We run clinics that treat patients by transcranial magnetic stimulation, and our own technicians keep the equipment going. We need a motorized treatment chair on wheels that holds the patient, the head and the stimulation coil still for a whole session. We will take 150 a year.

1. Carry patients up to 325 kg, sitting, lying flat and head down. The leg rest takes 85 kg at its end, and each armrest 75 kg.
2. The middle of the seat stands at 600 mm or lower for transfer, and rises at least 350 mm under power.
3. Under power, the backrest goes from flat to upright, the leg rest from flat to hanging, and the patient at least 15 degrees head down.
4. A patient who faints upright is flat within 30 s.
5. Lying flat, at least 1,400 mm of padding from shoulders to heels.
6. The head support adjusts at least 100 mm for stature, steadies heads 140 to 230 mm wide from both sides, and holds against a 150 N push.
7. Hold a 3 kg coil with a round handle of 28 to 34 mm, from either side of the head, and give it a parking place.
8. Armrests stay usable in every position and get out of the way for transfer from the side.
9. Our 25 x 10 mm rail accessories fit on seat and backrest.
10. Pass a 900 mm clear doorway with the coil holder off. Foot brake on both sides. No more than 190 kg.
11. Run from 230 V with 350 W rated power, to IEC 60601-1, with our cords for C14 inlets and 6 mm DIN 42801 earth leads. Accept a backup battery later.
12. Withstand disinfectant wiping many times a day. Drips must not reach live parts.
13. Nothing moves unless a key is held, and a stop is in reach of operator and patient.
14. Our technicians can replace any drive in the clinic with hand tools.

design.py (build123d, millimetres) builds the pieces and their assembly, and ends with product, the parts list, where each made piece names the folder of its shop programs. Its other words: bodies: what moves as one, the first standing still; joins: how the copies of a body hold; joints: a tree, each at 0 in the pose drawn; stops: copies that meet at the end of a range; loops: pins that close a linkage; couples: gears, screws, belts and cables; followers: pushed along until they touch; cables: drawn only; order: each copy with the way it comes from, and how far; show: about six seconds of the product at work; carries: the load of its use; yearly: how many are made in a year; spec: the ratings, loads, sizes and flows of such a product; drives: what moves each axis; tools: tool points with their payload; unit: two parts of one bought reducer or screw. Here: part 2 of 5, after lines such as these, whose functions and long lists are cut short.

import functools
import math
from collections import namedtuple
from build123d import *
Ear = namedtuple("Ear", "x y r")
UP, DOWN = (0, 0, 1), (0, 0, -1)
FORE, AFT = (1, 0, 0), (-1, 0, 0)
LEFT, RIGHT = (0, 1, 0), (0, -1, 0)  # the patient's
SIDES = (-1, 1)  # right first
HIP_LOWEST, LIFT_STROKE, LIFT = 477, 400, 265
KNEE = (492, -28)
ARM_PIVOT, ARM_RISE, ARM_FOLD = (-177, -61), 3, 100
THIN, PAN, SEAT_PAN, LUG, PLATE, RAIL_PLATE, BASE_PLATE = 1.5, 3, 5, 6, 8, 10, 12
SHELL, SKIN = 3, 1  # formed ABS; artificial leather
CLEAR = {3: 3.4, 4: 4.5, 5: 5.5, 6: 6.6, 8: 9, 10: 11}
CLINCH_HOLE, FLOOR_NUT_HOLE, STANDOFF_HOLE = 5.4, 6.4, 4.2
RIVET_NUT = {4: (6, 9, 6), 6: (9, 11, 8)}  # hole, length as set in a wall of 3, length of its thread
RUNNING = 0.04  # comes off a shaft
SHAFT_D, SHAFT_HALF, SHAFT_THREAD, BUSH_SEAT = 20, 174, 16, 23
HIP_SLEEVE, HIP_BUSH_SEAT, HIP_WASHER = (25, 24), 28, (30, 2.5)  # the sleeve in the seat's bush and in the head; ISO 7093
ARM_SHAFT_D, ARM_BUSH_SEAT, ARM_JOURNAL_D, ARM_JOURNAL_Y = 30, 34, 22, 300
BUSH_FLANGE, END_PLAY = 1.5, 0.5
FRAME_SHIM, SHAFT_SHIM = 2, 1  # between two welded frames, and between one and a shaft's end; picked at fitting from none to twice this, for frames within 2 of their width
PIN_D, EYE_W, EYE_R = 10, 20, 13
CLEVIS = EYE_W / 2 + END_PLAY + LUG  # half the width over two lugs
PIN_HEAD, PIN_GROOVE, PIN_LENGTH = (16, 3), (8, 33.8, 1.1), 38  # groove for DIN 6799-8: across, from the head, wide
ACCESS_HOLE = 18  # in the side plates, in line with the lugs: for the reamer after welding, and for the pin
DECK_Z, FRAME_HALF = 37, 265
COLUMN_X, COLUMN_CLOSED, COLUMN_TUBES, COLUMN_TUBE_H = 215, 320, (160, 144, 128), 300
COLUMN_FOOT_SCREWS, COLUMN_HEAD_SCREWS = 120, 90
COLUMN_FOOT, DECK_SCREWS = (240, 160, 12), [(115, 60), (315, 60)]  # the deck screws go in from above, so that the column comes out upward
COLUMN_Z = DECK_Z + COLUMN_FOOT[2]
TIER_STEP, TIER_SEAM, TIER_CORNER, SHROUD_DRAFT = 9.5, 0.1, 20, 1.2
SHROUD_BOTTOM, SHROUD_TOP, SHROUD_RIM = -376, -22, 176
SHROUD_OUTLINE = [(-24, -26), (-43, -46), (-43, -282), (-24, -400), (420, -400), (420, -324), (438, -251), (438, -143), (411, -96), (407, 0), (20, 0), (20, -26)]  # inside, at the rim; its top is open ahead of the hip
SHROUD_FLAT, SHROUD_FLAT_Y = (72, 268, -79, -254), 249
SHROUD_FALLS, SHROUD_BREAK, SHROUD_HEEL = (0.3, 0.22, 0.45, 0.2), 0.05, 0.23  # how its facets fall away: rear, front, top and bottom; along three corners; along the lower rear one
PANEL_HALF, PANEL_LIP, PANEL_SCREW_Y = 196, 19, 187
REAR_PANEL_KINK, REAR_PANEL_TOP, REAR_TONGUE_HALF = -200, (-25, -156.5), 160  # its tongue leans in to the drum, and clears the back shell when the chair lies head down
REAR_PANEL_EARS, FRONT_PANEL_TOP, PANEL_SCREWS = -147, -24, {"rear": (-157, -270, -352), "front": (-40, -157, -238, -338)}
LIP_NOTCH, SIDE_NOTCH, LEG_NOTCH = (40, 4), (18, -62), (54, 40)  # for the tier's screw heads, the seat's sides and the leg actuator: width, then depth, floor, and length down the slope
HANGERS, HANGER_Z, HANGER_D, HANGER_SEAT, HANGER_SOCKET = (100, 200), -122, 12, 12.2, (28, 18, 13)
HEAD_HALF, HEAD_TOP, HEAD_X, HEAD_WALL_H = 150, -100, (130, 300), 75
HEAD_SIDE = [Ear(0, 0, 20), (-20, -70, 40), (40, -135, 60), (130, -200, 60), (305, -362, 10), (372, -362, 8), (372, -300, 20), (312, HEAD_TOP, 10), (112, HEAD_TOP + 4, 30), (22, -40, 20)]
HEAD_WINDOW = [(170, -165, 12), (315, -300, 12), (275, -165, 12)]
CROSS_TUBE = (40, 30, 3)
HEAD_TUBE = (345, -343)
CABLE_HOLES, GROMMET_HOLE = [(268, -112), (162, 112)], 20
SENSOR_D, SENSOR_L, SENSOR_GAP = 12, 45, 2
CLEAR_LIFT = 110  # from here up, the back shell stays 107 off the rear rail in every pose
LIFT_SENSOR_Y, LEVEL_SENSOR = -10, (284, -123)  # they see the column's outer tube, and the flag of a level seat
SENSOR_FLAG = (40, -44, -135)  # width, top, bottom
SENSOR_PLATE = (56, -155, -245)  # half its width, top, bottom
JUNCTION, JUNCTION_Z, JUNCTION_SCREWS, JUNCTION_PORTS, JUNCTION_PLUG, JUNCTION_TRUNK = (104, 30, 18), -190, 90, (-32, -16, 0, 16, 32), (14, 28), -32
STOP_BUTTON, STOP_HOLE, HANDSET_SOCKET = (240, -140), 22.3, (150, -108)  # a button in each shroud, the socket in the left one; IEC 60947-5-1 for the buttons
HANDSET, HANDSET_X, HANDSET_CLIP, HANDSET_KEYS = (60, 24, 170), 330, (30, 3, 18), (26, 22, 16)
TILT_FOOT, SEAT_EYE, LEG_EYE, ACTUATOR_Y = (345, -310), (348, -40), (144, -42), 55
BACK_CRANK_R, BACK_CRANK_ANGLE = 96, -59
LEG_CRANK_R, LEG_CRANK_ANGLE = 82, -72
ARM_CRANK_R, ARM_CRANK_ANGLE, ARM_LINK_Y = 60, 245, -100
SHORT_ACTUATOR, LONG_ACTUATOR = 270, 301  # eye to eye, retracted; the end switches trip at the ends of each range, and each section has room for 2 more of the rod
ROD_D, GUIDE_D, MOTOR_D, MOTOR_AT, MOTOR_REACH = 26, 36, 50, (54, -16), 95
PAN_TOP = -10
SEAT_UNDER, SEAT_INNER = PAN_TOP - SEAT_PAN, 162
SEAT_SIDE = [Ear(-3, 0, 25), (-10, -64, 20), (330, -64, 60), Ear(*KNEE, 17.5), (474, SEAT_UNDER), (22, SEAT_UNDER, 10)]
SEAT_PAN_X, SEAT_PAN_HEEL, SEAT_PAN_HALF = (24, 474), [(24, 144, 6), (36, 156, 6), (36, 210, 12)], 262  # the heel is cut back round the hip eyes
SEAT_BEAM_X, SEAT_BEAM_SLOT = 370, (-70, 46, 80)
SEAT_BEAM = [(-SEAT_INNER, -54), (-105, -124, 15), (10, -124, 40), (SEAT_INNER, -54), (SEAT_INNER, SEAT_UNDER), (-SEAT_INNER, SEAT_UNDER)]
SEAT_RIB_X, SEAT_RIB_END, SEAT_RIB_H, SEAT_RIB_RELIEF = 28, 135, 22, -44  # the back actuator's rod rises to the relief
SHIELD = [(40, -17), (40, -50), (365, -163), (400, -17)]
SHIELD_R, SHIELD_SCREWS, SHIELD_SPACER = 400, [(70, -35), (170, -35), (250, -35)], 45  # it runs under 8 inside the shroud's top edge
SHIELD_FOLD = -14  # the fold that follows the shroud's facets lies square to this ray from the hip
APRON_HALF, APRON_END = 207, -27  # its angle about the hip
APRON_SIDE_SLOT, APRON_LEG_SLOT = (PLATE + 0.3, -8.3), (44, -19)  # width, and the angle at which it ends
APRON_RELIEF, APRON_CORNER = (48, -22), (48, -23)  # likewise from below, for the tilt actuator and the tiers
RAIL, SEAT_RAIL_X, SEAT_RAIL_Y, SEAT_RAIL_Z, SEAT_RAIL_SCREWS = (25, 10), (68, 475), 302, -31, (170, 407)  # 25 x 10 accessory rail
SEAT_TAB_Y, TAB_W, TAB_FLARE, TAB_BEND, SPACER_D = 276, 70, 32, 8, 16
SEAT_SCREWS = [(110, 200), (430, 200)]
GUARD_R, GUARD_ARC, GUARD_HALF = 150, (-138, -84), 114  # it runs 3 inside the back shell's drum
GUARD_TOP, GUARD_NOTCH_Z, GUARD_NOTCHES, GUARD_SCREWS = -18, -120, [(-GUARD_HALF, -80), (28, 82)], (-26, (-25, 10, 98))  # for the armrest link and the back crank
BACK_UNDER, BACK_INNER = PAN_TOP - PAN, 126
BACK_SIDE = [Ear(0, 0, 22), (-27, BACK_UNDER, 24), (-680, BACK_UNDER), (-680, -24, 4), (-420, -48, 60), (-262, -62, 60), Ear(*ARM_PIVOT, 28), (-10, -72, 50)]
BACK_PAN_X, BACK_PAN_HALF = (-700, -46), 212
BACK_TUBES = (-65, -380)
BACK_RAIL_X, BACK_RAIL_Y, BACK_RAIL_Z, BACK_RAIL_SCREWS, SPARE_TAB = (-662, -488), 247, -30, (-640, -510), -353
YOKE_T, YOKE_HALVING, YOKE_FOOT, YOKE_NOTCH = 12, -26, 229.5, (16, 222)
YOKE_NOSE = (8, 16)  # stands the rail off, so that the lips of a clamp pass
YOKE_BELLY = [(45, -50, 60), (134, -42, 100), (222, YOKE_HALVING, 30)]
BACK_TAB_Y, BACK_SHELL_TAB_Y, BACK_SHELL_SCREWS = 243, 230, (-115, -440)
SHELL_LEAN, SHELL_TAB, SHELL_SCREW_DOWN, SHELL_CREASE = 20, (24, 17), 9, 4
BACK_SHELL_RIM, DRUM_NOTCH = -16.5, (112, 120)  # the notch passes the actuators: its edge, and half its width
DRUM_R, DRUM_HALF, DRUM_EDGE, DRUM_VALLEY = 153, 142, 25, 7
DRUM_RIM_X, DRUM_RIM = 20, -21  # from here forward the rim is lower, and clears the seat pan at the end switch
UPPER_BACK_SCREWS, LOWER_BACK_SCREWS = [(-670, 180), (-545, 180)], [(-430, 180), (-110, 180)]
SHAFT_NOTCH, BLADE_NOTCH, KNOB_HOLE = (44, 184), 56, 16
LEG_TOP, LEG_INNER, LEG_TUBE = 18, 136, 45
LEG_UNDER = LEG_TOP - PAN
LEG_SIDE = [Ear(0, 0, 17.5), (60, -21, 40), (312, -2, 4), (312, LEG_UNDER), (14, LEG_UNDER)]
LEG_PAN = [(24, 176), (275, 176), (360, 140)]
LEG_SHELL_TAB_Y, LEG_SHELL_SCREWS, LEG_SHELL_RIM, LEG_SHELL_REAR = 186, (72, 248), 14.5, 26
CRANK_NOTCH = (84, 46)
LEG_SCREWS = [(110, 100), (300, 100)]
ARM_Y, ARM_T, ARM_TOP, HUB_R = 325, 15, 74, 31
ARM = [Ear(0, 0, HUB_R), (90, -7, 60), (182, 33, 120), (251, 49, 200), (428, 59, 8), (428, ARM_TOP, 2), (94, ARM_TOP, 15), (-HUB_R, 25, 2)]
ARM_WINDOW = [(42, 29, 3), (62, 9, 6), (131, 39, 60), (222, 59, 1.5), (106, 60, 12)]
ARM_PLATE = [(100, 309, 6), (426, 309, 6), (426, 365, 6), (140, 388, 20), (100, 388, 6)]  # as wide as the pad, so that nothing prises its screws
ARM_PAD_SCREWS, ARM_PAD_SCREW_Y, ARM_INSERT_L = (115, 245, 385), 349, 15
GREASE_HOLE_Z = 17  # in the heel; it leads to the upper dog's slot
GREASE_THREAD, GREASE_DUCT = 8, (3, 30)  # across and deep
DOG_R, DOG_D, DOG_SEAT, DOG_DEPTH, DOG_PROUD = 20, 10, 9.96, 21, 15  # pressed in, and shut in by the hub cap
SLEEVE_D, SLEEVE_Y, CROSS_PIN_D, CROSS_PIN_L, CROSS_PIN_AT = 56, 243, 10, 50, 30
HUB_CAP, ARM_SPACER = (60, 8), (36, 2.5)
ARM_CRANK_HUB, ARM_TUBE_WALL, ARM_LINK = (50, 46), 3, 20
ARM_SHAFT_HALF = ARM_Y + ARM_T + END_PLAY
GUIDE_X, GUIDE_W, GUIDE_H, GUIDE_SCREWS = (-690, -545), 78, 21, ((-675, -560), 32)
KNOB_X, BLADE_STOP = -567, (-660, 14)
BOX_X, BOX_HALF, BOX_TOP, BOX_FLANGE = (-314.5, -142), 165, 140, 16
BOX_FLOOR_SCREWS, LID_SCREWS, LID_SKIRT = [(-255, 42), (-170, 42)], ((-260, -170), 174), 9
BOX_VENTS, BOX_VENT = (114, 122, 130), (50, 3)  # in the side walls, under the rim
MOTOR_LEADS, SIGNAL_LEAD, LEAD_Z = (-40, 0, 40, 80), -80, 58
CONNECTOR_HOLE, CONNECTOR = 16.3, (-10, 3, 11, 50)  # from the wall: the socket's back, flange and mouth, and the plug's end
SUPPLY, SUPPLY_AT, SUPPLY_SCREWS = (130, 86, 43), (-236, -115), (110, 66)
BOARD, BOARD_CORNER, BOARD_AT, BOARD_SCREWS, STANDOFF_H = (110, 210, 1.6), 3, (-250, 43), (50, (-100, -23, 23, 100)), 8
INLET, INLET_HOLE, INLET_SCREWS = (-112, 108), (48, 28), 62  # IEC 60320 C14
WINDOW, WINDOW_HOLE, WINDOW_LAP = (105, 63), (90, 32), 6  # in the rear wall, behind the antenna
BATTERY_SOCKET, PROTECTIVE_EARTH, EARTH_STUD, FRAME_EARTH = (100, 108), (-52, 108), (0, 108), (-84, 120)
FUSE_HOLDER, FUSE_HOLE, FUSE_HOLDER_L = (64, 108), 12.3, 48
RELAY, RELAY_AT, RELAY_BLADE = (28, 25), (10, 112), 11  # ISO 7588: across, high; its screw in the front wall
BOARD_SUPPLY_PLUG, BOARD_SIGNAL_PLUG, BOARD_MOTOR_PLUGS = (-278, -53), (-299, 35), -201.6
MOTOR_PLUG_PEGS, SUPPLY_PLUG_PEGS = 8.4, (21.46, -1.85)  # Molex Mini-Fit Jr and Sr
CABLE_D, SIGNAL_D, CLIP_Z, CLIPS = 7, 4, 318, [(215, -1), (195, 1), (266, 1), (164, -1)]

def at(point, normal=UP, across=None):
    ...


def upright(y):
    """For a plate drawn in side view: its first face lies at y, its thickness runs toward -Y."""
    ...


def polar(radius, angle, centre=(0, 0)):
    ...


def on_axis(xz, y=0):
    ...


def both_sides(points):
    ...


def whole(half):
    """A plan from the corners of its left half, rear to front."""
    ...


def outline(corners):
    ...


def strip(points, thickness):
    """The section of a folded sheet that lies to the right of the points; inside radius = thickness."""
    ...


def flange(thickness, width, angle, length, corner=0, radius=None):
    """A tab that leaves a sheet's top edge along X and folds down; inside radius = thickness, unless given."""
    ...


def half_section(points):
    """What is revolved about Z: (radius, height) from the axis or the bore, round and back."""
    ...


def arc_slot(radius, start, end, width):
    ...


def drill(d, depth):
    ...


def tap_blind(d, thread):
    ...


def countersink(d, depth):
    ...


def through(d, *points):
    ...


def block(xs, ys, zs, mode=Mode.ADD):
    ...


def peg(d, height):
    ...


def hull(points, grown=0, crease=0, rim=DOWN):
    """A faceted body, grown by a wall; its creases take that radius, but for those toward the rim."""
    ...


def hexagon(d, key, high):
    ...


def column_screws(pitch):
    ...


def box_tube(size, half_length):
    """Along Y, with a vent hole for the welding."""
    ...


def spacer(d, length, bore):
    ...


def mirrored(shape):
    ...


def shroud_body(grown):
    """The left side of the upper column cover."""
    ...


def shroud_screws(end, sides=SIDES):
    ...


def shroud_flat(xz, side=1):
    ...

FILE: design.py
@functools.cache
def plain_shroud():
    with BuildPart() as shroud:
        add(shroud_body(SHELL))
        add(shroud_body(0), mode=Mode.SUBTRACT)
        block((-100, 500), (SHROUD_RIM, 300), (SHROUD_BOTTOM, SHROUD_TOP), Mode.INTERSECT)
        with Locations(*[place * Pos(0, 0, SHELL + 1) for end in PANEL_SCREWS for place in shroud_screws(end, [1])]):
            drill(5, SHELL + 3)
        with Locations(shroud_flat(STOP_BUTTON)):
            drill(STOP_HOLE, SHELL + 1)
    return shroud.part


def make_left_shroud():
    with BuildPart() as shroud:
        add(plain_shroud())
        with Locations(shroud_flat(HANDSET_SOCKET)):
            drill(CONNECTOR_HOLE, SHELL + 1)
    return shroud.part


def make_right_shroud():
    return mirrored(plain_shroud())


PANEL_SET_IN = (PANEL_HALF - SHROUD_RIM) * math.tan(math.radians(SHROUD_DRAFT))


def panel_nuts(end):
    with Locations(*[Pos(PANEL_SET_IN if end == "rear" else -PANEL_SET_IN, 0, 0) * place * Pos(0, 0, 1) for place in shroud_screws(end)]):
        drill(CLINCH_HOLE, THIN + 2)


def lip_notch(x):
    wide, deep = LIP_NOTCH
    block((x - deep, x + deep), (-wide / 2, wide / 2), (SHROUD_BOTTOM - 1, SHROUD_BOTTOM + THIN + 1), Mode.SUBTRACT)


def make_rear_panel():
    """The two panels close the gaps between the shrouds; their bottom lips pick up the middle tier."""
    (x0, z0), (x1, z1) = SHROUD_OUTLINE[2:4]
    foot, set_in = x0 + (x1 - x0) * (SHROUD_BOTTOM - z0) / (z1 - z0), Pos(PANEL_SET_IN, 0, 0) * upright(0)
    root = REAR_PANEL_KINK - 2 * THIN
    with BuildPart() as panel:
        extrude(set_in * strip([(foot + PANEL_LIP, SHROUD_BOTTOM), (foot, SHROUD_BOTTOM), (x0, z0), (x0, REAR_PANEL_EARS)], THIN), PANEL_HALF, both=True)
        block((x0, 0), (-REAR_TONGUE_HALF - 2, REAR_TONGUE_HALF + 2), (root, 0), Mode.SUBTRACT)
        extrude(set_in * strip([(x0, root), (x0, REAR_PANEL_KINK), REAR_PANEL_TOP], THIN), REAR_TONGUE_HALF, both=True)
        lip_notch(foot + PANEL_LIP + PANEL_SET_IN)
        panel_nuts("rear")
    return panel.part


def make_front_panel():
    """It rises to the shrouds' top edge, and the seat's apron runs behind it."""
    foot, knee, belly, chest, neck, head = SHROUD_OUTLINE[4:10]
    top = neck[0] + (head[0] - neck[0]) * (FRONT_PANEL_TOP - neck[1]) / (head[1] - neck[1]), FRONT_PANEL_TOP
    section = strip([top, neck, chest, belly, knee, (foot[0], SHROUD_BOTTOM), (foot[0] - PANEL_LIP, SHROUD_BOTTOM)], THIN)
    with BuildPart() as panel:
        extrude(Pos(-PANEL_SET_IN, 0, 0) * upright(0) * section, PANEL_HALF, both=True)
        with BuildSketch(Plane.YZ.offset(chest[0])):
            with Locations(*[(side * (SEAT_INNER + PLATE / 2), 0) for side in SIDES]):
                RectangleRounded(SIDE_NOTCH[0], -2 * SIDE_NOTCH[1], 4)
        extrude(amount=-50, mode=Mode.SUBTRACT)
        with BuildSketch(Plane(origin=on_axis(neck, -ACTUATOR_Y), x_dir=LEFT, z_dir=Vector(LEFT).cross(Vector(on_axis(neck)) - Vector(on_axis(chest))))):
            with Locations((0, 100 - LEG_NOTCH[1])):
                RectangleRounded(LEG_NOTCH[0], 200, 8)
        extrude(amount=60, both=True, mode=Mode.SUBTRACT)
        lip_notch(foot[0] - PANEL_LIP - PANEL_SET_IN)
        panel_nuts("front")
    return panel.part


HANGER_L = SHROUD_FLAT_Y - HANGER_SOCKET[1] + HANGER_SOCKET[2] - HEAD_HALF - PLATE
HANGER_PROFILE = [(0, -PLATE), (HANGER_D / 2 - 1, -PLATE), (HANGER_D / 2, 1 - PLATE), (HANGER_D / 2, HANGER_L - 1), (HANGER_D / 2 - 1, HANGER_L), (0, HANGER_L)]


def make_hanger():
    """Welded into the head; the shrouds slip onto four of these, and the panels tie them together."""
    with BuildPart() as pin:
        revolve(half_section(HANGER_PROFILE))
    return pin.part


HANGER_SOCKET_PROFILE = [(0, 0), (HANGER_SOCKET[0] / 2, 0), (HANGER_SOCKET[0] / 2, HANGER_SOCKET[1] - 1), (HANGER_SOCKET[0] / 2 - 1, HANGER_SOCKET[1]), (0, HANGER_SOCKET[1])]


def make_hanger_socket():
    with BuildPart() as socket:
        revolve(half_section(HANGER_SOCKET_PROFILE))
        with Locations((0, 0, HANGER_SOCKET[1])):
            drill(HANGER_SEAT, HANGER_SOCKET[2])
    return socket.part


# ---- Lifting column; each tube stands on its own z = 0
def make_column_foot():
    """Screwed to the column from below, and to the base plate from above."""
    length, wide, thick = COLUMN_FOOT
    with BuildPart() as foot:
        with BuildSketch():
            with Locations((COLUMN_X, 0)):
                RectangleRounded(length, wide, 10)
        extrude(amount=thick)
        with Locations(*[at((x, y, 0), DOWN) for x, y in column_screws(COLUMN_FOOT_SCREWS)]):
            countersink(10, thick)
        through(CLEAR[10], *both_sides(DECK_SCREWS))
    return foot.part

def make_column_base():
    outer, middle, _ = COLUMN_TUBES
    with BuildPart() as column:
        with BuildSketch():
            RectangleRounded(outer, outer, 16)
        extrude(amount=COLUMN_TUBE_H + 10)
        with BuildSketch(Plane.XY.offset(16)):
            RectangleRounded(middle + 0.2, middle + 0.2, 12)
        extrude(amount=COLUMN_TUBE_H, mode=Mode.SUBTRACT)
        with Locations(*[at((x - COLUMN_X, y, 0), DOWN) for x, y in column_screws(COLUMN_FOOT_SCREWS)]):
            drill(10, 15)
        with Locations(at((-outer / 2, 0, LEAD_Z - DECK_Z), AFT)):
            peg(18, 22)
    return column.part


def make_column_stage():
    _, middle, inner = COLUMN_TUBES
    with BuildPart() as stage:
        with BuildSketch():
            RectangleRounded(middle, middle, 12)
            RectangleRounded(inner + 0.2, inner + 0.2, 8, mode=Mode.SUBTRACT)
        extrude(amount=COLUMN_TUBE_H - 4)
    return stage.part


def make_column_ram():
    outer, _, inner = COLUMN_TUBES
    top = COLUMN_CLOSED - 16
    with BuildPart() as ram:
        with BuildSketch():
            RectangleRounded(inner, inner, 8)
        extrude(amount=top)
        with BuildSketch():
            RectangleRounded(inner - 12, inner - 12, 6)
        extrude(amount=top - 24, mode=Mode.SUBTRACT)
        with BuildSketch(Plane.XY.offset(top)):
            RectangleRounded(outer - 10, outer - 10, 16)
        extrude(amount=-8)
        with Locations(*[(x - COLUMN_X, y, top) for x, y in column_screws(COLUMN_HEAD_SCREWS)]):
            drill(10, 20)
    return ram.part


def make_cable_clip():
    with BuildPart() as clip:
        block((-12, 12), (0, 2), (-12, 12))
        with Locations((0, 11, 0)):
            Cylinder(CABLE_D / 2 + 2.5, 10)
        block((-3, 3), (1, 7), (-5, 5))
        through(CABLE_D, (0, 11))
    return clip.part


# ---- Control box
def rear_wall(y, z):
    return at((BOX_X[0], y, z), AFT, LEFT)


def front_wall(y):
    return at((BOX_X[1], y, LEAD_Z), FORE, LEFT)


def relay_seat():
    """Inside the front wall."""
    return at((BOX_X[1] - THIN, *RELAY_AT), AFT, UP)


def panel_sockets():
    return [*[front_wall(y) for y in (*MOTOR_LEADS, SIGNAL_LEAD)], rear_wall(*BATTERY_SOCKET)]


def board_screws():
    return [(BOARD_AT[0] + side * BOARD_SCREWS[0], BOARD_AT[1] + y) for side in SIDES for y in BOARD_SCREWS[1]]


def supply_screws():
    return [(SUPPLY_AT[0] + i * SUPPLY_SCREWS[0] / 2, SUPPLY_AT[1] + j * SUPPLY_SCREWS[1] / 2) for i in SIDES for j in SIDES]


def lid_screws():
    return both_sides([(x, LID_SCREWS[1]) for x in LID_SCREWS[0]])


def inlet_screws():
    return [rear_wall(INLET[0] + side * INLET_SCREWS / 2, INLET[1]) for side in SIDES]


def make_tray():
    rear, front = BOX_X
    bend = 2 * THIN
    wall = BOX_TOP - DECK_Z - bend
    with BuildPart() as tray:
        extrude(at((rear + bend, 0, 0), FORE, LEFT) * strip([(-BOX_HALF - BOX_FLANGE, BOX_TOP), (THIN - BOX_HALF, BOX_TOP), (THIN - BOX_HALF, DECK_Z + THIN), (BOX_HALF - THIN, DECK_Z + THIN),
                                                            (BOX_HALF - THIN, BOX_TOP), (BOX_HALF + BOX_FLANGE, BOX_TOP)], THIN), front - rear - 2 * bend)
        with Locations(at((front - bend, 0, DECK_Z), DOWN, FORE), at((rear + bend, 0, DECK_Z), DOWN, AFT)):
            add(flange(THIN, 2 * (BOX_HALF - bend - 1), 90, wall))
        through(STANDOFF_HOLE, *board_screws())
        through(CLEAR[3], *supply_screws())
        through(CLINCH_HOLE, *lid_screws())
        through(FLOOR_NUT_HOLE, *both_sides(BOX_FLOOR_SCREWS))
        for d, places in ((CONNECTOR_HOLE, [*panel_sockets(), front_wall(FRAME_EARTH[1])]), (CLEAR[6], [rear_wall(*PROTECTIVE_EARTH), rear_wall(*EARTH_STUD)]), (CLINCH_HOLE, inlet_screws()),
                          (FUSE_HOLE, [rear_wall(*FUSE_HOLDER)]), (CLEAR[5], behind([relay_seat()], THIN))):
            with Locations(*places):
                drill(d, THIN)
        with BuildSketch(Plane.XZ):
            with Locations(*[((rear + front) / 2, z) for z in BOX_VENTS]):
                with GridLocations(BOX_VENT[0] + 10, 0, 2, 1):
                    SlotOverall(*BOX_VENT)
        extrude(amount=BOX_HALF, both=True, mode=Mode.SUBTRACT)
        for place, hole in ((INLET, INLET_HOLE), (WINDOW, WINDOW_HOLE)):
            with BuildSketch(Plane(rear_wall(*place))):
                RectangleRounded(*hole, 1)
            extrude(amount=-THIN, mode=Mode.SUBTRACT)
    return tray.part


@functools.cache
def make_floor_nut():
    with BuildPart() as nut:
        revolve(half_section([(2.5, -0.9), (FLOOR_NUT_HOLE / 2, -0.9), (FLOOR_NUT_HOLE / 2, 0), (4.35, 0), (4.35, 2), (2.5, 2)]))
    return nut.part


def make_lid():
    """It laps the tray all round, so that what drips through the hood runs off its skirts."""
    (rear, front), half = BOX_X, BOX_HALF + BOX_FLANGE
    with BuildPart() as lid:
        block(BOX_X, (-half, half), (0, SHELL))
        with Locations(at((front, 0, SHELL), UP, FORE), at((rear, 0, SHELL), UP, AFT)):
            add(flange(SHELL, 2 * (half - SHELL), 90, LID_SKIRT))
        with Locations(*[tab_place((rear + front) / 2, half, SHELL, side) for side in SIDES]):
            add(flange(SHELL, front - rear - 2 * SHELL, 90, LID_SKIRT))
        through(CLEAR[4], *lid_screws())
    return lid.part


def make_antenna_window():
    """Lets the foot control's signal into the steel tray."""
    with BuildPart() as window:
        with BuildSketch():
            RectangleRounded(*[size + 2 * WINDOW_LAP for size in WINDOW_HOLE], 4)
        extrude(amount=SHELL)
    return window.part


def make_supply():
    length, wide, high = SUPPLY
    with BuildPart() as supply:
        block((-length / 2, length / 2), (-wide / 2, wide / 2), (0, high))
        for end in SIDES:  # terminal strips: mains at the rear, 24 V at the front
            block((end * length / 2, end * (length / 2 - 14)), (-wide / 2 + 8, wide / 2 - 8), (high - 16, high), Mode.SUBTRACT)
        with Locations((0, 0, high)):
            drill(60, 2)
        with Locations(*[at((x - SUPPLY_AT[0], y - SUPPLY_AT[1], 0), DOWN) for x, y in supply_screws()]):
            drill(3, 6)
    return supply.part


def make_control_board():
    with BuildPart() as board:
        with BuildSketch():
            RectangleRounded(*BOARD[:2], BOARD_CORNER)
        extrude(amount=BOARD[2])
        with Locations((-BOARD_AT[0], -BOARD_AT[1])):
            through(3.2, *board_screws())
            through(3, *[(BOARD_MOTOR_PLUGS, y + side * MOTOR_PLUG_PEGS / 2) for y in MOTOR_LEADS for side in SIDES])
            through(3, *[(BOARD_SUPPLY_PLUG[0] + side * SUPPLY_PLUG_PEGS[0] / 2, BOARD_SUPPLY_PLUG[1] + SUPPLY_PLUG_PEGS[1]) for side in SIDES])
    return board.part


def make_inlet():
    wide, high = INLET_HOLE
    with BuildPart() as inlet:
        with BuildSketch():
            RectangleRounded(INLET_SCREWS + 12, high + 6, 5)
        extrude(amount=3)
        with BuildSketch():
            RectangleRounded(wide - 0.6, high - 0.6, 1)
        extrude(amount=-30)
        with BuildSketch(Plane.XY.offset(3)):
            with Locations((-9, 0)):
                RectangleRounded(24, 17, 3)
        extrude(amount=-17, mode=Mode.SUBTRACT)
        block((9, 20), (-8, 8), (3, 7))
        with GridLocations(INLET_SCREWS, 0, 2, 1):
            Hole(CLEAR[4] / 2)
    return inlet.part


def make_fuse_holder():
    with BuildPart() as holder:
        revolve(half_section([(0, -FUSE_HOLDER_L), (4.5, -FUSE_HOLDER_L), (5, -12), (6, -12), (6, 0), (8, 0), (8, 3), (6.5, 3), (6.5, 9), (0, 9)]))
        block((-4, 4), (-0.6, 0.6), (7, 9), Mode.SUBTRACT)
    return holder.part


RELAY_TOP = -10
RELAY_BLADES = [(-8.5, 14), (0, 14), (8.5, 14), (0, 5.5), (0, 22.5)]  # across, and from the wall: 85, 87a, 86, 30, 87


def make_relay():
    """Its tab lies on z = 0, and its blades point along -Y."""
    across, high = RELAY
    with BuildPart() as relay:
        block((-across / 2, across / 2), (RELAY_TOP - high, RELAY_TOP), (0, across))
        fillet(relay.edges().filter_by(Axis.Y), 2)
        extrude(outline([(-8, RELAY_TOP), (8, RELAY_TOP), Ear(0, 0, 8)]), 3)
        through(CLEAR[5], (0, 0))
        with Locations(*[(x, RELAY_TOP - high, z) for x, z in RELAY_BLADES]):
            Box(6.3, RELAY_BLADE, 0.8, align=(Align.CENTER, Align.MAX, Align.CENTER))
    return relay.part


def make_stop_button():
    with BuildPart() as button:
        revolve(half_section([(0, -44), (10.5, -44), (10.5, -12), (11, -12), (11, 0), (15, 0), (15, 9), (9, 10), (9, 18), (20, 20), (20, 27), (12, 31), (0, 32)]))
    return button.part


def make_earth_stud():
    """DIN 42801."""
    with BuildPart() as stud:
        revolve(half_section([(0, -14), (3, -14), (3, 0), (7, 0), (7, 4), (3, 4), (3, 19), (2, 20), (0, 20)]))
    return stud.part


@functools.cache
def make_gland():
    with BuildPart() as gland:
        revolve(half_section([(5, -8), (8, -8), (8, 0), (7.6, 0.1), (7.6, 5.5), (10.6, 5.5), (10.6, 20), (7.6, 25), (5, 25)]))
        add(hexagon(10, 19, 3.5))
    return gland.part


@functools.cache
def make_panel_socket():
    """Sealed; its key is set differently for each lead, so that only its own plug goes in."""
    back, collar, mouth, _ = CONNECTOR
    with BuildPart() as socket:
        revolve(half_section([(0, back), (8, back), (8, 0), (11, 0), (11, collar), (8, collar), (8, mouth), (6, mouth), (5.5, mouth - 0.5), (5.5, collar), (0, collar)]))
        block((-1, 1), (4.5, 6), (collar, mouth - 1))
    return socket.part


@functools.cache
def make_lead_plug():
    """Its origin is its socket's; the sleeve screws over the socket's mouth."""
    _, collar, mouth, end = CONNECTOR
    with BuildPart() as plug:
        revolve(half_section([(0, collar + 0.5), (4.8, collar + 0.5), (5.3, collar + 1), (5.3, mouth), (8, mouth), (8, collar + 1), (10, collar + 1), (10, 19), (8.5, 20), (8.5, end - 10), (5, end), (0, end)]))
        block((-1.2, 1.2), (4.3, 6), (collar, mouth), Mode.SUBTRACT)
    return plug.part


def make_socket_cap():
    _, collar, mouth, _ = CONNECTOR
    with BuildPart() as cap:
        revolve(half_section([(0, mouth), (8, mouth), (8, collar + 1), (10, collar + 1), (10, mouth + 2), (9, mouth + 3), (0, mouth + 3)]))
    return cap.part


def make_grommet():
    """Slit: the lead's plug goes through the bare hole first."""
    with BuildPart() as grommet:
        revolve(half_section([(6, -PLATE - 3), (9.5, -PLATE - 3), (11, -PLATE), (GROMMET_HOLE / 2, -PLATE), (GROMMET_HOLE / 2, 0), (13, 0), (13, 2), (6, 2)]))
        block((0, GROMMET_HOLE), (-0.2, 0.2), (-2 * PLATE, PLATE), Mode.SUBTRACT)
    return grommet.part


# ---- Interlock and hand controls
SENSOR_PLATE_X = HEAD_X[0] - LUG - PAN
LIFT_SENSOR = (LIFT_SENSOR_Y, COLUMN_Z + COLUMN_TUBE_H + 10 - HIP_LOWEST - CLEAR_LIFT)


def make_sensor_plate():
    """Behind the head's rear wall; drawn across the chair."""
    half, top, bottom = SENSOR_PLATE
    with BuildPart() as plate:
        extrude(outline([(-half, bottom, 10), (half, bottom, 10), (half, top), (-half, top)]), PAN)
        through(SENSOR_D + 0.3, LIFT_SENSOR)
        through(4, *[(side * JUNCTION_SCREWS / 2, JUNCTION_Z) for side in SIDES])
    return plate.part


@functools.cache
def make_sensor():
    """Its sensing face is the origin."""
    with BuildPart() as sensor:
        revolve(half_section([(0, -SENSOR_L), (3, -SENSOR_L), (5, 5 - SENSOR_L), (SENSOR_D / 2, 5 - SENSOR_L), (SENSOR_D / 2, -0.5), (SENSOR_D / 2 - 0.5, 0), (0, 0)]))
    return sensor.part


def make_junction_box():
    """With the five plugs in its ports; the signal lead leaves it downward."""
    length, wide, high = JUNCTION
    with BuildPart() as box:
        with BuildSketch():
            RectangleRounded(length, wide, 4)
        extrude(amount=high)
        with Locations(*[(y, 0, high) for y in JUNCTION_PORTS]):
            peg(*JUNCTION_PLUG)
        with Locations(at((JUNCTION_TRUNK, wide / 2, high / 2), LEFT)):
            peg(JUNCTION_PLUG[0], 14)
        with GridLocations(JUNCTION_SCREWS, 0, 2, 1):
            Hole(CLEAR[4] / 2)
    return box.part


def make_handset():
    """Its clip lies on the rail's top outer edge, which is the origin; the keys and the stop face +Y."""
    (wide, thick, length), (clip, wall, reach), (across, down, key) = HANDSET, HANDSET_CLIP, HANDSET_KEYS
    with BuildPart() as handset:
        block((-wide / 2, wide / 2), (0, thick), (wall - length, wall))
        fillet(handset.edges().filter_by(Axis.Y), 14)
        fillet(handset.edges().group_by(Axis.Y)[-1], 5)
        block((-clip / 2, clip / 2), (-RAIL[1] - wall, 0), (0, wall))
        block((-clip / 2, clip / 2), (-RAIL[1] - wall, -RAIL[1]), (-reach, 0))
        with Locations(at((0, thick, -26), LEFT, FORE)):
            peg(16, 6)
            with Locations((0, 0, 6)):
                peg(30, 7)
        with Locations(at((0, thick, -100), LEFT, FORE)):
            with GridLocations(across, down, 2, 4):
                peg(key, 1)
        with Locations(at((0, thick / 2, wall - length), DOWN)):
            peg(10, 15)
    return handset.part


# ---- Column head
def make_head_plate():
    with BuildPart() as plate:
        block(HEAD_X, (-HEAD_HALF, HEAD_HALF), (-PLATE, 0))
        with Locations(*column_screws(COLUMN_HEAD_SCREWS)):
            countersink(10, PLATE)
        through(GROMMET_HOLE, *CABLE_HOLES)
    return plate.part


def make_head_wall():
    with BuildPart() as wall:
        extrude(outline([(-HEAD_HALF, -HEAD_WALL_H), (HEAD_HALF, -HEAD_WALL_H), (HEAD_HALF, -2), (-HEAD_HALF, -2)]), LUG)
    return wall.part


def make_head_side():
    with BuildPart() as side:
        extrude(outline(HEAD_SIDE), PLATE)
        extrude(outline(HEAD_WINDOW), PLATE, mode=Mode.SUBTRACT)
        through(HIP_SLEEVE[1], (0, 0))
        through(ACCESS_HOLE, TILT_FOOT)
        through(SENSOR_D + 0.3, LEVEL_SENSOR)
        through(HANGER_SEAT, *[(x, HANGER_Z) for x in HANGERS])
    return side.part


def make_head_tube():
    return box_tube(CROSS_TUBE, HEAD_HALF)


def make_foot_lug():
    x, top = HEAD_TUBE[0], HEAD_TUBE[1] + CROSS_TUBE[1] / 2
    with BuildPart() as lug:
        extrude(outline([(x - 15, top), (x + 15, top), Ear(*TILT_FOOT, EYE_R + 1)]), LUG)
        through(PIN_D, TILT_FOOT)
    return lug.part


# ---- Shafts and pins
def shaft_profile(d, half):
    r = (d - RUNNING) / 2
    return [(0, -half), (r - 1, -half), (r, 1 - half), (r, half - 1), (r - 1, half), (0, half)]


def make_pivot_shaft():
    """Hip and knee; the tapped ends take the hip's washers, or a puller."""
    with BuildPart() as shaft:
        revolve(half_section(shaft_profile(SHAFT_D, SHAFT_HALF)))
        with Locations(at((0, 0, SHAFT_HALF)), at((0, 0, -SHAFT_HALF), DOWN)):
            tap_blind(10, SHAFT_THREAD)
    return shaft.part


def hip_sleeve_profile():
    """Its shoulder, z = 0, lies on the head's side; its nose ends at the shim on the backrest's bush."""
    (outer, inner), bore = [(d - RUNNING) / 2 for d in HIP_SLEEVE], SHAFT_D / 2
    nose, end = BACK_INNER + BUSH_FLANGE + END_PLAY + FRAME_SHIM - HEAD_HALF, SHAFT_HALF - SHAFT_SHIM - HEAD_HALF - PLATE - 0.2
    return [(bore + 0.5, nose), (inner - 0.8, nose), (inner, nose + 0.8), (inner, 0), (outer, 0), (outer, end - 0.5), (outer - 0.5, end), (bore + 0.5, end), (bore, end - 0.5), (bore, nose + 0.5)]


def make_hip_sleeve():
    """Two of these pin the seat to the head; the backrest then goes between them, and they guide the hip shaft."""
    with BuildPart() as sleeve:
        revolve(half_section(hip_sleeve_profile()))
    return sleeve.part


def pin_profile():
    (head, high), (groove, start, wide), r = PIN_HEAD, PIN_GROOVE, (PIN_D - RUNNING) / 2
    return [(0, -PIN_LENGTH), (r - 0.8, -PIN_LENGTH), (r, 0.8 - PIN_LENGTH), (r, -start - wide), (groove / 2, -start - wide), (groove / 2, -start), (r, -start), (r, 0), (head / 2, 0), (head / 2, high - 0.5), (head / 2 - 0.5, high), (0, high)]


def make_clevis_pin():
    with BuildPart() as pin:
        revolve(half_section(pin_profile()))
    return pin.part


# ---- Linear actuators: the rear eye is the origin, the rod runs along X, the motor lies toward -Y
def actuator_case(retracted):
    x, z = MOTOR_AT
    with BuildPart() as case:
        with BuildSketch(Plane.XZ):
            with Locations((x, -7)):
                RectangleRounded(62, 64, 12)
        extrude(amount=27, both=True)
        fillet(case.faces().filter_by(Axis.Y).edges(), 4)
        extrude(upright(0) * outline([Ear(0, 0, EYE_R), (26, -EYE_R), (26, EYE_R)]), EYE_W / 2, both=True)
        with Locations(at((x, -20, z), RIGHT)):
            peg(MOTOR_D - 6, 12)
        with Locations(at((x, -28, z), RIGHT)):
            peg(MOTOR_D, MOTOR_REACH - 32)
            peg(20, MOTOR_REACH - 28)
        with Locations(at((x + 15, 28 - MOTOR_REACH + 10, z), FORE)):
            peg(14, 24)  # the lead's plug
        with Locations(at((80, 0, 0), FORE)):
            peg(GUIDE_D, retracted - 125)
        with Locations(at((retracted - 45, 0, 0), FORE)):
            drill(ROD_D + 0.1, retracted - 85)
        with Locations(at((0, EYE_W / 2, 0), LEFT)):
            drill(PIN_D + 0.05, EYE_W)
    return case.part


def actuator_rod(retracted):
    """The front eye is the origin."""
    with BuildPart() as rod:
        with Locations(at((40 - retracted, 0, 0), FORE)):
            peg(ROD_D, retracted - 72)
        extrude(upright(0) * outline([Ear(0, 0, EYE_R - 1), (-34, 8), (-34, -8)]), EYE_W / 2, both=True)
        with Locations(at((0, EYE_W / 2, 0), LEFT)):
            drill(PIN_D + 0.05, EYE_W)
    return rod.part


def make_short_actuator():
    return actuator_case(SHORT_ACTUATOR)


def make_short_actuator_rod():
    return actuator_rod(SHORT_ACTUATOR)


def make_back_actuator():
    return actuator_case(LONG_ACTUATOR)


def make_back_actuator_rod():
    return actuator_rod(LONG_ACTUATOR)


# ---- Pans with tabs
def tab_place(x, y, top, side):
    return at((x, side * y, top), UP, (0, side, 0))


def pan_with_ears(half, ears):
    """The flat of a pan: half its plan, and (x, reach, width) of each ear that carries a tab."""
    with BuildSketch() as flat:
        add(outline(whole(half)))
        for x, reach, wide in ears:
            with Locations((x, 0)):
                Rectangle(wide, 2 * reach)
    return flat.sketch


def shell_wall(tab_y, top, z):
    """How far out a shell's side wall lies at that height: it rests on the pan's leaning tabs."""
    lean = math.radians(SHELL_LEAN)
    return tab_y + 2 * PAN / math.cos(lean) + (z - top + 2 * PAN) * math.tan(lean)


def shell_screws(xs, tab_y, top):
    """On the outside of each leaning tab, pointing out."""
    lean = math.radians(SHELL_LEAN)
    z = top - 2 * PAN - 2 * PAN * math.sin(lean) - SHELL_SCREW_DOWN * math.cos(lean)
    return [at((x, side * shell_wall(tab_y, top, z), z), (0, side * math.cos(lean), -math.sin(lean))) for x in xs for side in SIDES]


def shell_tabs(xs, tab_y, top):
    with Locations(*[tab_place(x, tab_y, top, side) for x in xs for side in SIDES]):
        add(flange(PAN, SHELL_TAB[0], 90 + SHELL_LEAN, SHELL_TAB[1], 4))
    with Locations(*shell_screws(xs, tab_y, top)):
        drill(RIVET_NUT[4][0], PAN)


# ---- Seat
def make_seat_side():
    with BuildPart() as side:
        extrude(outline(SEAT_SIDE), PLATE)
        through(HIP_BUSH_SEAT, (0, 0))
        through(SHAFT_D, KNEE)
        through(ACCESS_HOLE, SEAT_EYE, LEG_EYE)
        through(4, *SHIELD_SCREWS)
    return side.part

def make_seat_pan():
    """It reaches out under the cushion, and flares into the tabs that carry the rails."""
    (first, last), front = SEAT_RAIL_SCREWS, SEAT_PAN_X[1]
    edge = [(first - TAB_W / 2, SEAT_TAB_Y), (first + TAB_W / 2, SEAT_TAB_Y), (first + TAB_W / 2 + TAB_FLARE, SEAT_PAN_HALF, 40),
            (last - TAB_W / 2 - TAB_FLARE, SEAT_PAN_HALF, 40), (last - TAB_W / 2, SEAT_TAB_Y), (last + TAB_W / 2, SEAT_TAB_Y), (front, SEAT_PAN_HALF, 12)]
    with BuildPart() as pan:
        extrude(Pos(0, 0, PAN_TOP) * outline(whole(SEAT_PAN_HEEL + edge)), -SEAT_PAN)
        with Locations(*[tab_place(x, SEAT_TAB_Y, PAN_TOP, side) for x in SEAT_RAIL_SCREWS for side in SIDES]):
            add(flange(SEAT_PAN, TAB_W, 90, 19, 10, TAB_BEND))
        with Locations(*[at((x, side * (SEAT_TAB_Y + TAB_BEND + SEAT_PAN), SEAT_RAIL_Z), (0, side, 0)) for x in SEAT_RAIL_SCREWS for side in SIDES]):
            drill(CLEAR[8], SEAT_PAN)
        with BuildSketch():
            with Locations((260, 24)):
                RectangleRounded(120, 200, 25)  # hand hole for the plugs
        extrude(amount=-20, mode=Mode.SUBTRACT)
        through(CLEAR[6], *both_sides(SEAT_SCREWS))
    return pan.part


def make_seat_beam():
    z, wide, high = SEAT_BEAM_SLOT
    with BuildPart() as beam:
        extrude(outline(SEAT_BEAM), PLATE)
        with BuildSketch():
            with Locations((-ACTUATOR_Y, z)):
                RectangleRounded(wide, high, 15)
        extrude(amount=PLATE, mode=Mode.SUBTRACT)
    return beam.part


def make_seat_rib():
    """Stiffens the pan's rear edge, from the link lugs to the wall of the back shell."""
    start, bottom = ARM_LINK_Y + CLEVIS, SEAT_UNDER - SEAT_RIB_H
    with BuildPart() as rib:
        extrude(outline([(start, bottom), (SEAT_RIB_END - 20, bottom, 15), (SEAT_RIB_END, bottom + 12, 4), (SEAT_RIB_END, SEAT_UNDER), (start, SEAT_UNDER)]), PLATE)
        through(ROD_D + 6, (ACTUATOR_Y, SEAT_RIB_RELIEF))
        through(5, *[(y, GUARD_SCREWS[0]) for y in GUARD_SCREWS[1]])
    return rib.part


def guard_screws():
    return [at((SEAT_RIB_X - PAN, y, GUARD_SCREWS[0]), AFT) for y in GUARD_SCREWS[1]]


def make_hip_guard():
    """Hangs from the seat rib, and closes the drum's notch as the backrest comes upright."""
    start, end = GUARD_ARC
    foot, leg = polar(GUARD_R - PAN, end), SEAT_RIB_X - PAN
    with BuildSketch() as section:
        with BuildLine():
            CenterArc((0, 0), GUARD_R - PAN / 2, start, end - start)
        trace(line_width=PAN)
        add(strip([foot, (leg, foot[1] + (leg - foot[0]) * math.tan(math.radians(end + 90))), (leg, GUARD_TOP)], PAN))
    with BuildPart() as guard:
        extrude(upright(0) * section.sketch, GUARD_HALF, both=True)
        for notch in GUARD_NOTCHES:
            block((0, SEAT_RIB_X), notch, (GUARD_NOTCH_Z, 0), Mode.SUBTRACT)
        with Locations(*guard_screws()):
            drill(CLEAR[5], PAN)
    return guard.part


def make_seat_lug():
    """Tilt and back actuator."""
    with BuildPart() as lug:
        extrude(outline([Ear(*SEAT_EYE, EYE_R + 1), (SEAT_BEAM_X, -58), (SEAT_BEAM_X, SEAT_UNDER), (SEAT_EYE[0] - 16, SEAT_UNDER)]), LUG)
        through(PIN_D, SEAT_EYE)
    return lug.part


def make_leg_actuator_lug():
    with BuildPart() as lug:
        extrude(outline([(SEAT_RIB_X + PLATE, -24), Ear(*LEG_EYE, EYE_R + 1), (LEG_EYE[0] + 16, SEAT_UNDER), (SEAT_RIB_X + PLATE, SEAT_UNDER)]), LUG)
        through(PIN_D, LEG_EYE)
    return lug.part


ARM_CRANK = polar(ARM_CRANK_R, ARM_CRANK_ANGLE)


def make_link_lug():
    """Rides on the hip shaft and anchors the armrest link; its tail takes the armrests' moment to the seat beam."""
    with BuildPart() as lug:
        extrude(outline([Ear(0, 0, 18), Ear(*ARM_CRANK, EYE_R), (175, -32, 100), (SEAT_BEAM_X, -30), (SEAT_BEAM_X, SEAT_UNDER), (20, SEAT_UNDER, 2)]), LUG)
        through(BUSH_SEAT, (0, 0))
        through(PIN_D, ARM_CRANK)
    return lug.part


SHIELD_Y = SEAT_INNER + PLATE + SHIELD_SPACER


def make_left_shield():
    """Follows the shroud's top edge, so that no ledge is left under the seat."""
    top, bottom, toe, front = SHIELD
    fold, reach = SHROUD_FLAT[1], SHIELD_R + 10
    ray = Plane.XY.rotated((0, -SHIELD_FOLD, 0))
    with BuildPart() as shield:
        extrude(ray * strip([(0, SHIELD_Y + THIN), (fold, SHIELD_Y + THIN), (reach, SHIELD_Y + THIN - (reach - fold) * SHROUD_BREAK)], THIN), SHIELD_R / 2, both=True)
        with BuildSketch(Plane.XZ) as sketch:
            with BuildLine():
                Polyline(front, top, bottom, toe)
                RadiusArc(front, toe, SHIELD_R)
            make_face()
            fillet(sketch.vertices(), 4)
        extrude(amount=2 * SHIELD_Y, dir=LEFT, mode=Mode.INTERSECT)
        with Locations(*[at(on_axis(screw, SHIELD_Y + THIN), LEFT) for screw in SHIELD_SCREWS]):
            drill(CLEAR[4], THIN)
    return shield.part


def make_right_shield():
    return mirrored(make_left_shield())


APRON_START = math.degrees(math.asin(SEAT_UNDER / (SHIELD_R - THIN)))


def apron_band(middle, wide, start, end, mode=Mode.ADD):
    with BuildSketch(Plane.XY.rotated((0, -start, 0))) as band:
        with Locations((SHIELD_R - THIN / 2, middle)):
            Rectangle(THIN if mode == Mode.ADD else 2 * THIN, wide)
    revolve(band.sketch, Axis.Y, start - end, mode=mode)


def make_apron():
    """Rolled about the hip; it closes the front between the shields in every tilt."""
    with BuildPart() as apron:
        apron_band(0, 2 * APRON_HALF, APRON_START, APRON_END)
        for y, (wide, end) in (*[(side * (SEAT_INNER + PLATE / 2), APRON_SIDE_SLOT) for side in SIDES], (-ACTUATOR_Y, APRON_LEG_SLOT)):
            apron_band(y, wide, 0, end, Mode.SUBTRACT)
        for y, (wide, start) in (*[(side * APRON_HALF, APRON_CORNER) for side in SIDES], (0, APRON_RELIEF)):
            apron_band(y, wide, start, APRON_END - 1, Mode.SUBTRACT)
    return apron.part


def make_sensor_flag():
    wide, top, bottom = SENSOR_FLAG
    with BuildPart() as flag:
        with BuildSketch():
            with Locations((LEVEL_SENSOR[0], (top + bottom) / 2)):
                RectangleRounded(wide, top - bottom, 4)
        extrude(amount=PAN)
    return flag.part


def accessory_rail(ends, screws, d):
    with BuildPart() as rail:
        with BuildSketch():
            with Locations((sum(ends) / 2, 0)):
                SlotOverall(ends[1] - ends[0], RAIL[0])
        extrude(amount=-RAIL[1])
        with Locations(*[(x, 0) for x in screws]):
            countersink(d, RAIL[1])
    return rail.part


def make_seat_rail():
    return accessory_rail(SEAT_RAIL_X, SEAT_RAIL_SCREWS, 8)


SEAT_SPACER_L = SEAT_RAIL_Y - SEAT_TAB_Y - TAB_BEND - SEAT_PAN


def make_seat_rail_spacer():
    return spacer(SPACER_D, SEAT_SPACER_L, CLEAR[8])


# ---- Backrest
def make_back_side():
    with BuildPart() as side:
        extrude(outline(BACK_SIDE), PLATE)
        through(BUSH_SEAT, (0, 0))
        through(ARM_BUSH_SEAT, ARM_PIVOT)
        for x in BACK_RAIL_SCREWS:
            block((x - YOKE_T / 2 - 0.15, x + YOKE_T / 2 + 0.15), (-60, YOKE_HALVING), (0, PLATE), Mode.SUBTRACT)
    return side.part


def guide_screws():
    return both_sides([(x, GUIDE_SCREWS[1]) for x in GUIDE_SCREWS[0]])


def make_back_pan():
    top, bottom = BACK_PAN_X
    ears = [(SPARE_TAB, BACK_TAB_Y, 26)] + [(x, BACK_SHELL_TAB_Y, SHELL_TAB[0]) for x in BACK_SHELL_SCREWS]
    with BuildPart() as pan:
        extrude(Pos(0, 0, PAN_TOP) * pan_with_ears([(top, BACK_PAN_HALF, 15), (bottom, BACK_PAN_HALF, 15)], ears), -PAN)
        with Locations(*[tab_place(SPARE_TAB, BACK_TAB_Y, PAN_TOP, side) for side in SIDES]):
            add(flange(PAN, 26, 90, 27, 12))
        with Locations(*[at((SPARE_TAB, side * (BACK_TAB_Y + 2 * PAN), BACK_RAIL_Z), (0, side, 0)) for side in SIDES]):
            drill(CLEAR[5], PAN)
        shell_tabs(BACK_SHELL_SCREWS, BACK_SHELL_TAB_Y, PAN_TOP)
        with BuildSketch():
            with Locations((-230, 0)):
                RectangleRounded(220, 200, 30)
        extrude(amount=-20, mode=Mode.SUBTRACT)
        through(CLEAR[6], *both_sides(UPPER_BACK_SCREWS + LOWER_BACK_SCREWS))
        through(CLEAR[5], *guide_screws())
    return pan.part


def make_back_tube():
    return box_tube(CROSS_TUBE, BACK_INNER)


def make_back_yoke():
    """Carries both rails, and so the coil arm; it is halved into the sides and bridges the headrest's guide."""
    shoulder, top, bottom = BACK_RAIL_Y - YOKE_NOSE[0], BACK_RAIL_Z + YOKE_NOSE[1] / 2, BACK_RAIL_Z - YOKE_NOSE[1] / 2
    half = [*YOKE_BELLY, (YOKE_FOOT, YOKE_HALVING), (YOKE_FOOT, bottom, 2), (BACK_RAIL_Y, bottom, 1), (BACK_RAIL_Y, top, 1), (shoulder, top, 2), (shoulder, BACK_UNDER, 2)]
    with BuildPart() as yoke:
        extrude(outline([(-y, *rest) for y, *rest in half[::-1]] + half), YOKE_T / 2, both=True)
        block((-GUIDE_W / 2 - 1, GUIDE_W / 2 + 1), (BACK_UNDER - GUIDE_H - 0.5, 0), (-YOKE_T, YOKE_T), Mode.SUBTRACT)
        for side in SIDES:
            block((side * (BACK_INNER - 0.15), side * (BACK_INNER + PLATE + 0.15)), (YOKE_HALVING, 0), (-YOKE_T, YOKE_T), Mode.SUBTRACT)
        with Locations(*[at((side * BACK_RAIL_Y, BACK_RAIL_Z, 0), (side, 0, 0)) for side in SIDES]):
            drill(6, BACK_RAIL_Y - YOKE_FOOT)
    return yoke.part


def tube_notch(x, top):
    """Corners of a notch for a cross tube in a plate's top edge, from front to rear."""
    wide, high = CROSS_TUBE[0] / 2 + 0.15, CROSS_TUBE[1]
    return [(x + wide, top), (x + wide, top - high), (x - wide, top - high), (x - wide, top)]


BACK_PIN = polar(BACK_CRANK_R, BACK_CRANK_ANGLE)


def make_back_crank():
    with BuildPart() as crank:
        extrude(outline([(-112, BACK_UNDER), (-100, -58, 25), (-30, -88, 60), Ear(*BACK_PIN, EYE_R + 2), (-4, -42, 30), (-27, BACK_UNDER), *tube_notch(BACK_TUBES[0], BACK_UNDER)]), LUG)
        through(PIN_D, BACK_PIN)
    return crank.part


@functools.cache
def back_shell_body(grown):
    skirt = -6

    def wall(x, z):
        return x, shell_wall(BACK_SHELL_TAB_Y, PAN_TOP, z), z

    blade = [(-709, 192, skirt), (-704, 184, -23), (-706, 70, -36), wall(-650, skirt), wall(-648, -28), (-595, 72, -65), wall(-411, -58), (-411, 95, -91), (-290, 105, -108), (-230, 105, -112), wall(-230, -52), wall(-226, skirt)]
    hump = [wall(-310, skirt), wall(-300, -44), (-296, 104, -104), (-220, 112, -158), (-120, 115, -160), (-86, 112, -126), wall(-104, -50), (-85, 198, -50), wall(-92, skirt), (-67, 206, skirt)]
    lean = DRUM_R * math.tan(math.radians(3))
    with BuildPart() as drum:
        with BuildSketch(Plane.XZ):
            Circle(DRUM_R)
        extrude(amount=DRUM_HALF + 10, both=True)
        with BuildSketch(Plane.YZ):
            Polygon((-DRUM_HALF, skirt), (lean - DRUM_HALF, -DRUM_R - 10), (DRUM_HALF - lean, -DRUM_R - 10), (DRUM_HALF, skirt), align=None)
        extrude(amount=DRUM_R + 10, both=True, mode=Mode.INTERSECT)
        fillet(drum.edges().filter_by(GeomType.ELLIPSE), DRUM_EDGE)
        if grown:
            offset(amount=grown)
    with BuildPart() as body:
        for points in (blade, hump):
            add(hull([(x, side * y, z) for x, y, z in points for side in SIDES], grown, SHELL_CREASE, UP))
        add(drum.part)
        valleys = [body.edges().filter_by(GeomType.LINE).sort_by_distance((hump[-1][0], side * DRUM_HALF, -DRUM_EDGE))[0] for side in SIDES]
        fillet(valleys, DRUM_VALLEY - grown)
    return body.part


def back_shell_openings():
    wide, inner = SHAFT_NOTCH
    with BuildSketch() as openings:
        with Locations(*both_sides([(ARM_PIVOT[0], inner + 40)])):
            SlotOverall(80, wide, rotation=90)
        with Locations(*both_sides([(x, YOKE_NOTCH[1] + 20) for x in BACK_RAIL_SCREWS])):
            SlotOverall(40, YOKE_NOTCH[0], rotation=90)
        with Locations((-725, 0)):
            RectangleRounded(50, BLADE_NOTCH, 10)
        with Locations((KNOB_X, 0)):
            Circle(KNOB_HOLE / 2)
        with Locations((DRUM_NOTCH[0], 0)):
            RectangleRounded(60, 2 * DRUM_NOTCH[1], 12, align=(Align.MIN, Align.CENTER))
    return openings.sketch


def make_back_shell():
    with BuildPart() as shell:
        add(back_shell_body(SHELL))
        add(back_shell_body(0), mode=Mode.SUBTRACT)
        block((-800, 200), (-300, 300), (-200, BACK_SHELL_RIM), Mode.INTERSECT)
        block((DRUM_RIM_X, 200), (-300, 300), (DRUM_RIM, 0), Mode.SUBTRACT)
        extrude(back_shell_openings(), -200, mode=Mode.SUBTRACT)
        with Locations(*[place * Pos(0, 0, SHELL + 1) for place in shell_screws(BACK_SHELL_SCREWS, BACK_SHELL_TAB_Y, PAN_TOP)]):
            drill(5, SHELL + 2)
    return shell.part


def make_back_rail():
    return accessory_rail(BACK_RAIL_X, BACK_RAIL_SCREWS, 6)


# ---- Leg rest
def make_leg_side():
    with BuildPart() as side:
        extrude(outline(LEG_SIDE), PLATE)
        through(BUSH_SEAT, (0, 0))
    return side.part


def make_leg_pan():
    with BuildPart() as pan:
        extrude(Pos(0, 0, LEG_TOP) * pan_with_ears([(*corner, 12) for corner in LEG_PAN], [(x, LEG_SHELL_TAB_Y, SHELL_TAB[0]) for x in LEG_SHELL_SCREWS]), -PAN)
        shell_tabs(LEG_SHELL_SCREWS, LEG_SHELL_TAB_Y, LEG_TOP)
        with BuildSketch():
            with Locations((205, 0)):
                RectangleRounded(140, 200, 30)
        extrude(amount=20, mode=Mode.SUBTRACT)
        through(CLEAR[6], *both_sides(LEG_SCREWS))
    return pan.part


def make_leg_tube():
    return box_tube(CROSS_TUBE, LEG_INNER)


LEG_PIN = polar(LEG_CRANK_R, LEG_CRANK_ANGLE)


def make_leg_crank():
    with BuildPart() as crank:
        extrude(outline([(13, LEG_UNDER), Ear(*LEG_PIN, EYE_R), (82, -16, 15), (82, LEG_UNDER), *tube_notch(LEG_TUBE, LEG_UNDER)]), LUG)
        through(PIN_D, LEG_PIN)
    return crank.part


@functools.cache
def leg_shell_body(grown):
    def wall(x, z):
        return x, shell_wall(LEG_SHELL_TAB_Y, LEG_TOP, z), z

    points = [wall(8, 24), wall(12, -25), (12, 150, -31), wall(272, 24), wall(264, -9), (322, 140, -6), (350, 156, 24)]
    return hull([(x, side * y, z) for x, y, z in points for side in SIDES], grown, SHELL_CREASE, UP)


def leg_shell_opening():
    deep, wide = CRANK_NOTCH
    with BuildSketch() as opening:
        with Locations((deep / 2, -ACTUATOR_Y)):
            RectangleRounded(deep, wide, 10)
    return opening.sketch


def make_leg_shell():
    with BuildPart() as shell:
        add(leg_shell_body(SHELL))
        add(leg_shell_body(0), mode=Mode.SUBTRACT)
        block((LEG_SHELL_REAR, 400), (-300, 300), (-100, LEG_SHELL_RIM), Mode.INTERSECT)
        extrude(leg_shell_opening(), -100, mode=Mode.SUBTRACT)
        with Locations(*[place * Pos(0, 0, SHELL + 1) for place in shell_screws(LEG_SHELL_SCREWS, LEG_SHELL_TAB_Y, LEG_TOP)]):
            drill(5, SHELL + 2)
    return shell.part


# ---- Armrests
SLEEVE_L, SLEEVE_BORE_L = ARM_Y - END_PLAY - SLEEVE_Y, ARM_JOURNAL_Y + END_PLAY - SLEEVE_Y
ARM_SPACER_Y = BACK_INNER + PLATE + BUSH_FLANGE + END_PLAY + SHAFT_SHIM
DOG_ANGLES = (90, 270)  # above and below the journal: both bear on the solid of the arm


def arm_shaft_profile():
    """One end, from the axis to the full diameter."""
    r, journal = (ARM_SHAFT_D - RUNNING) / 2, (ARM_JOURNAL_D - RUNNING) / 2
    return [(0, ARM_SHAFT_HALF), (journal - 1, ARM_SHAFT_HALF), (journal, ARM_SHAFT_HALF - 1), (journal, ARM_JOURNAL_Y), (r - 1, ARM_JOURNAL_Y), (r, ARM_JOURNAL_Y - 1)]


def make_arm_shaft():
    """Its cross holes lie level, where the bending is least."""
    end = arm_shaft_profile()
    with BuildPart() as shaft:
        revolve(half_section([(r, -z) for r, z in end] + end[::-1]))
        with Locations(at((0, 0, ARM_SHAFT_HALF)), at((0, 0, -ARM_SHAFT_HALF), DOWN)):
            tap_blind(10, SHAFT_THREAD)
        with Locations(*[at((ARM_SHAFT_D / 2, 0, side * z), FORE) for z in (ARM_LINK_Y, SLEEVE_Y + CROSS_PIN_AT) for side in SIDES]):
            drill(CROSS_PIN_D, ARM_SHAFT_D)
    return shaft.part


def make_arm_crank_hub():
    d, length = ARM_CRANK_HUB
    with BuildPart() as hub:
        add(spacer(d, length, ARM_SHAFT_D))
        with Locations(at((d / 2, 0, length / 2), FORE)):
            drill(CROSS_PIN_D, d)
    return hub.part


ARM_TUBE_HALF = -ARM_LINK_Y - ARM_CRANK_HUB[1] / 2


def make_arm_crank_tube():
    """Joins the two hubs: each is pinned to the shaft for its own arm, and the tube takes the link's pull to the bushes."""
    with BuildPart() as tube:
        Cylinder(ARM_CRANK_HUB[0] / 2, 2 * ARM_TUBE_HALF)
        Hole(ARM_CRANK_HUB[0] / 2 - ARM_TUBE_WALL)
    return tube.part


def make_arm_crank():
    with BuildPart() as crank:
        extrude(outline([Ear(0, 0, ARM_CRANK_HUB[0] / 2 + 8), Ear(*ARM_CRANK, EYE_R)]), LUG)
        through(ARM_CRANK_HUB[0] + 0.3, (0, 0))
        through(PIN_D, ARM_CRANK)
    return crank.part


ARM_LINK_L = math.hypot(*ARM_PIVOT)


def make_arm_link():
    with BuildPart() as link:
        block((-12, ARM_LINK_L + 12), (-ARM_LINK / 2, ARM_LINK / 2), (-EYE_W / 2, EYE_W / 2))
        through(PIN_D, (0, 0), (ARM_LINK_L, 0))
    return link.part


def make_arm_spacer():
    d, wall = ARM_SPACER
    with BuildPart() as tube:
        peg(d, SLEEVE_Y - ARM_SPACER_Y)
        Hole(d / 2 - wall)
    return tube.part


def make_arm_sleeve():
    """Pinned to the shaft; the two dogs in its outer face carry the arm."""
    with BuildPart() as sleeve:
        add(spacer(SLEEVE_D, SLEEVE_L, ARM_JOURNAL_D))
        with Locations(at((0, 0, 0), DOWN)):
            drill(ARM_SHAFT_D, SLEEVE_BORE_L)
        with Locations(at((SLEEVE_D / 2, 0, CROSS_PIN_AT), FORE)):
            drill(CROSS_PIN_D, SLEEVE_D)
        with Locations(*[(*polar(DOG_R, angle), SLEEVE_L) for angle in DOG_ANGLES]):
            drill(DOG_SEAT, DOG_DEPTH + 1)
    return sleeve.part


def make_arm():
    with BuildPart() as arm:
        extrude(outline(ARM), ARM_T)
        extrude(outline(ARM_WINDOW), ARM_T, mode=Mode.SUBTRACT)
        for angle in DOG_ANGLES:
            extrude(arc_slot(DOG_R, angle - ARM_FOLD + 0.8, angle - 0.8, DOG_D + 0.6), ARM_T, dir=UP, mode=Mode.SUBTRACT)
        through(ARM_JOURNAL_D, (0, 0))
        with Locations(at((-HUB_R, GREASE_HOLE_Z, ARM_T / 2), AFT)):
            tap_blind(5, GREASE_THREAD)
            drill(*GREASE_DUCT)
    return arm.part


def make_arm_plate():
    with BuildPart() as plate:
        extrude(outline(ARM_PLATE), PAN)
        through(CLEAR[6], *[(x, ARM_PAD_SCREW_Y) for x in ARM_PAD_SCREWS])
    return plate.part
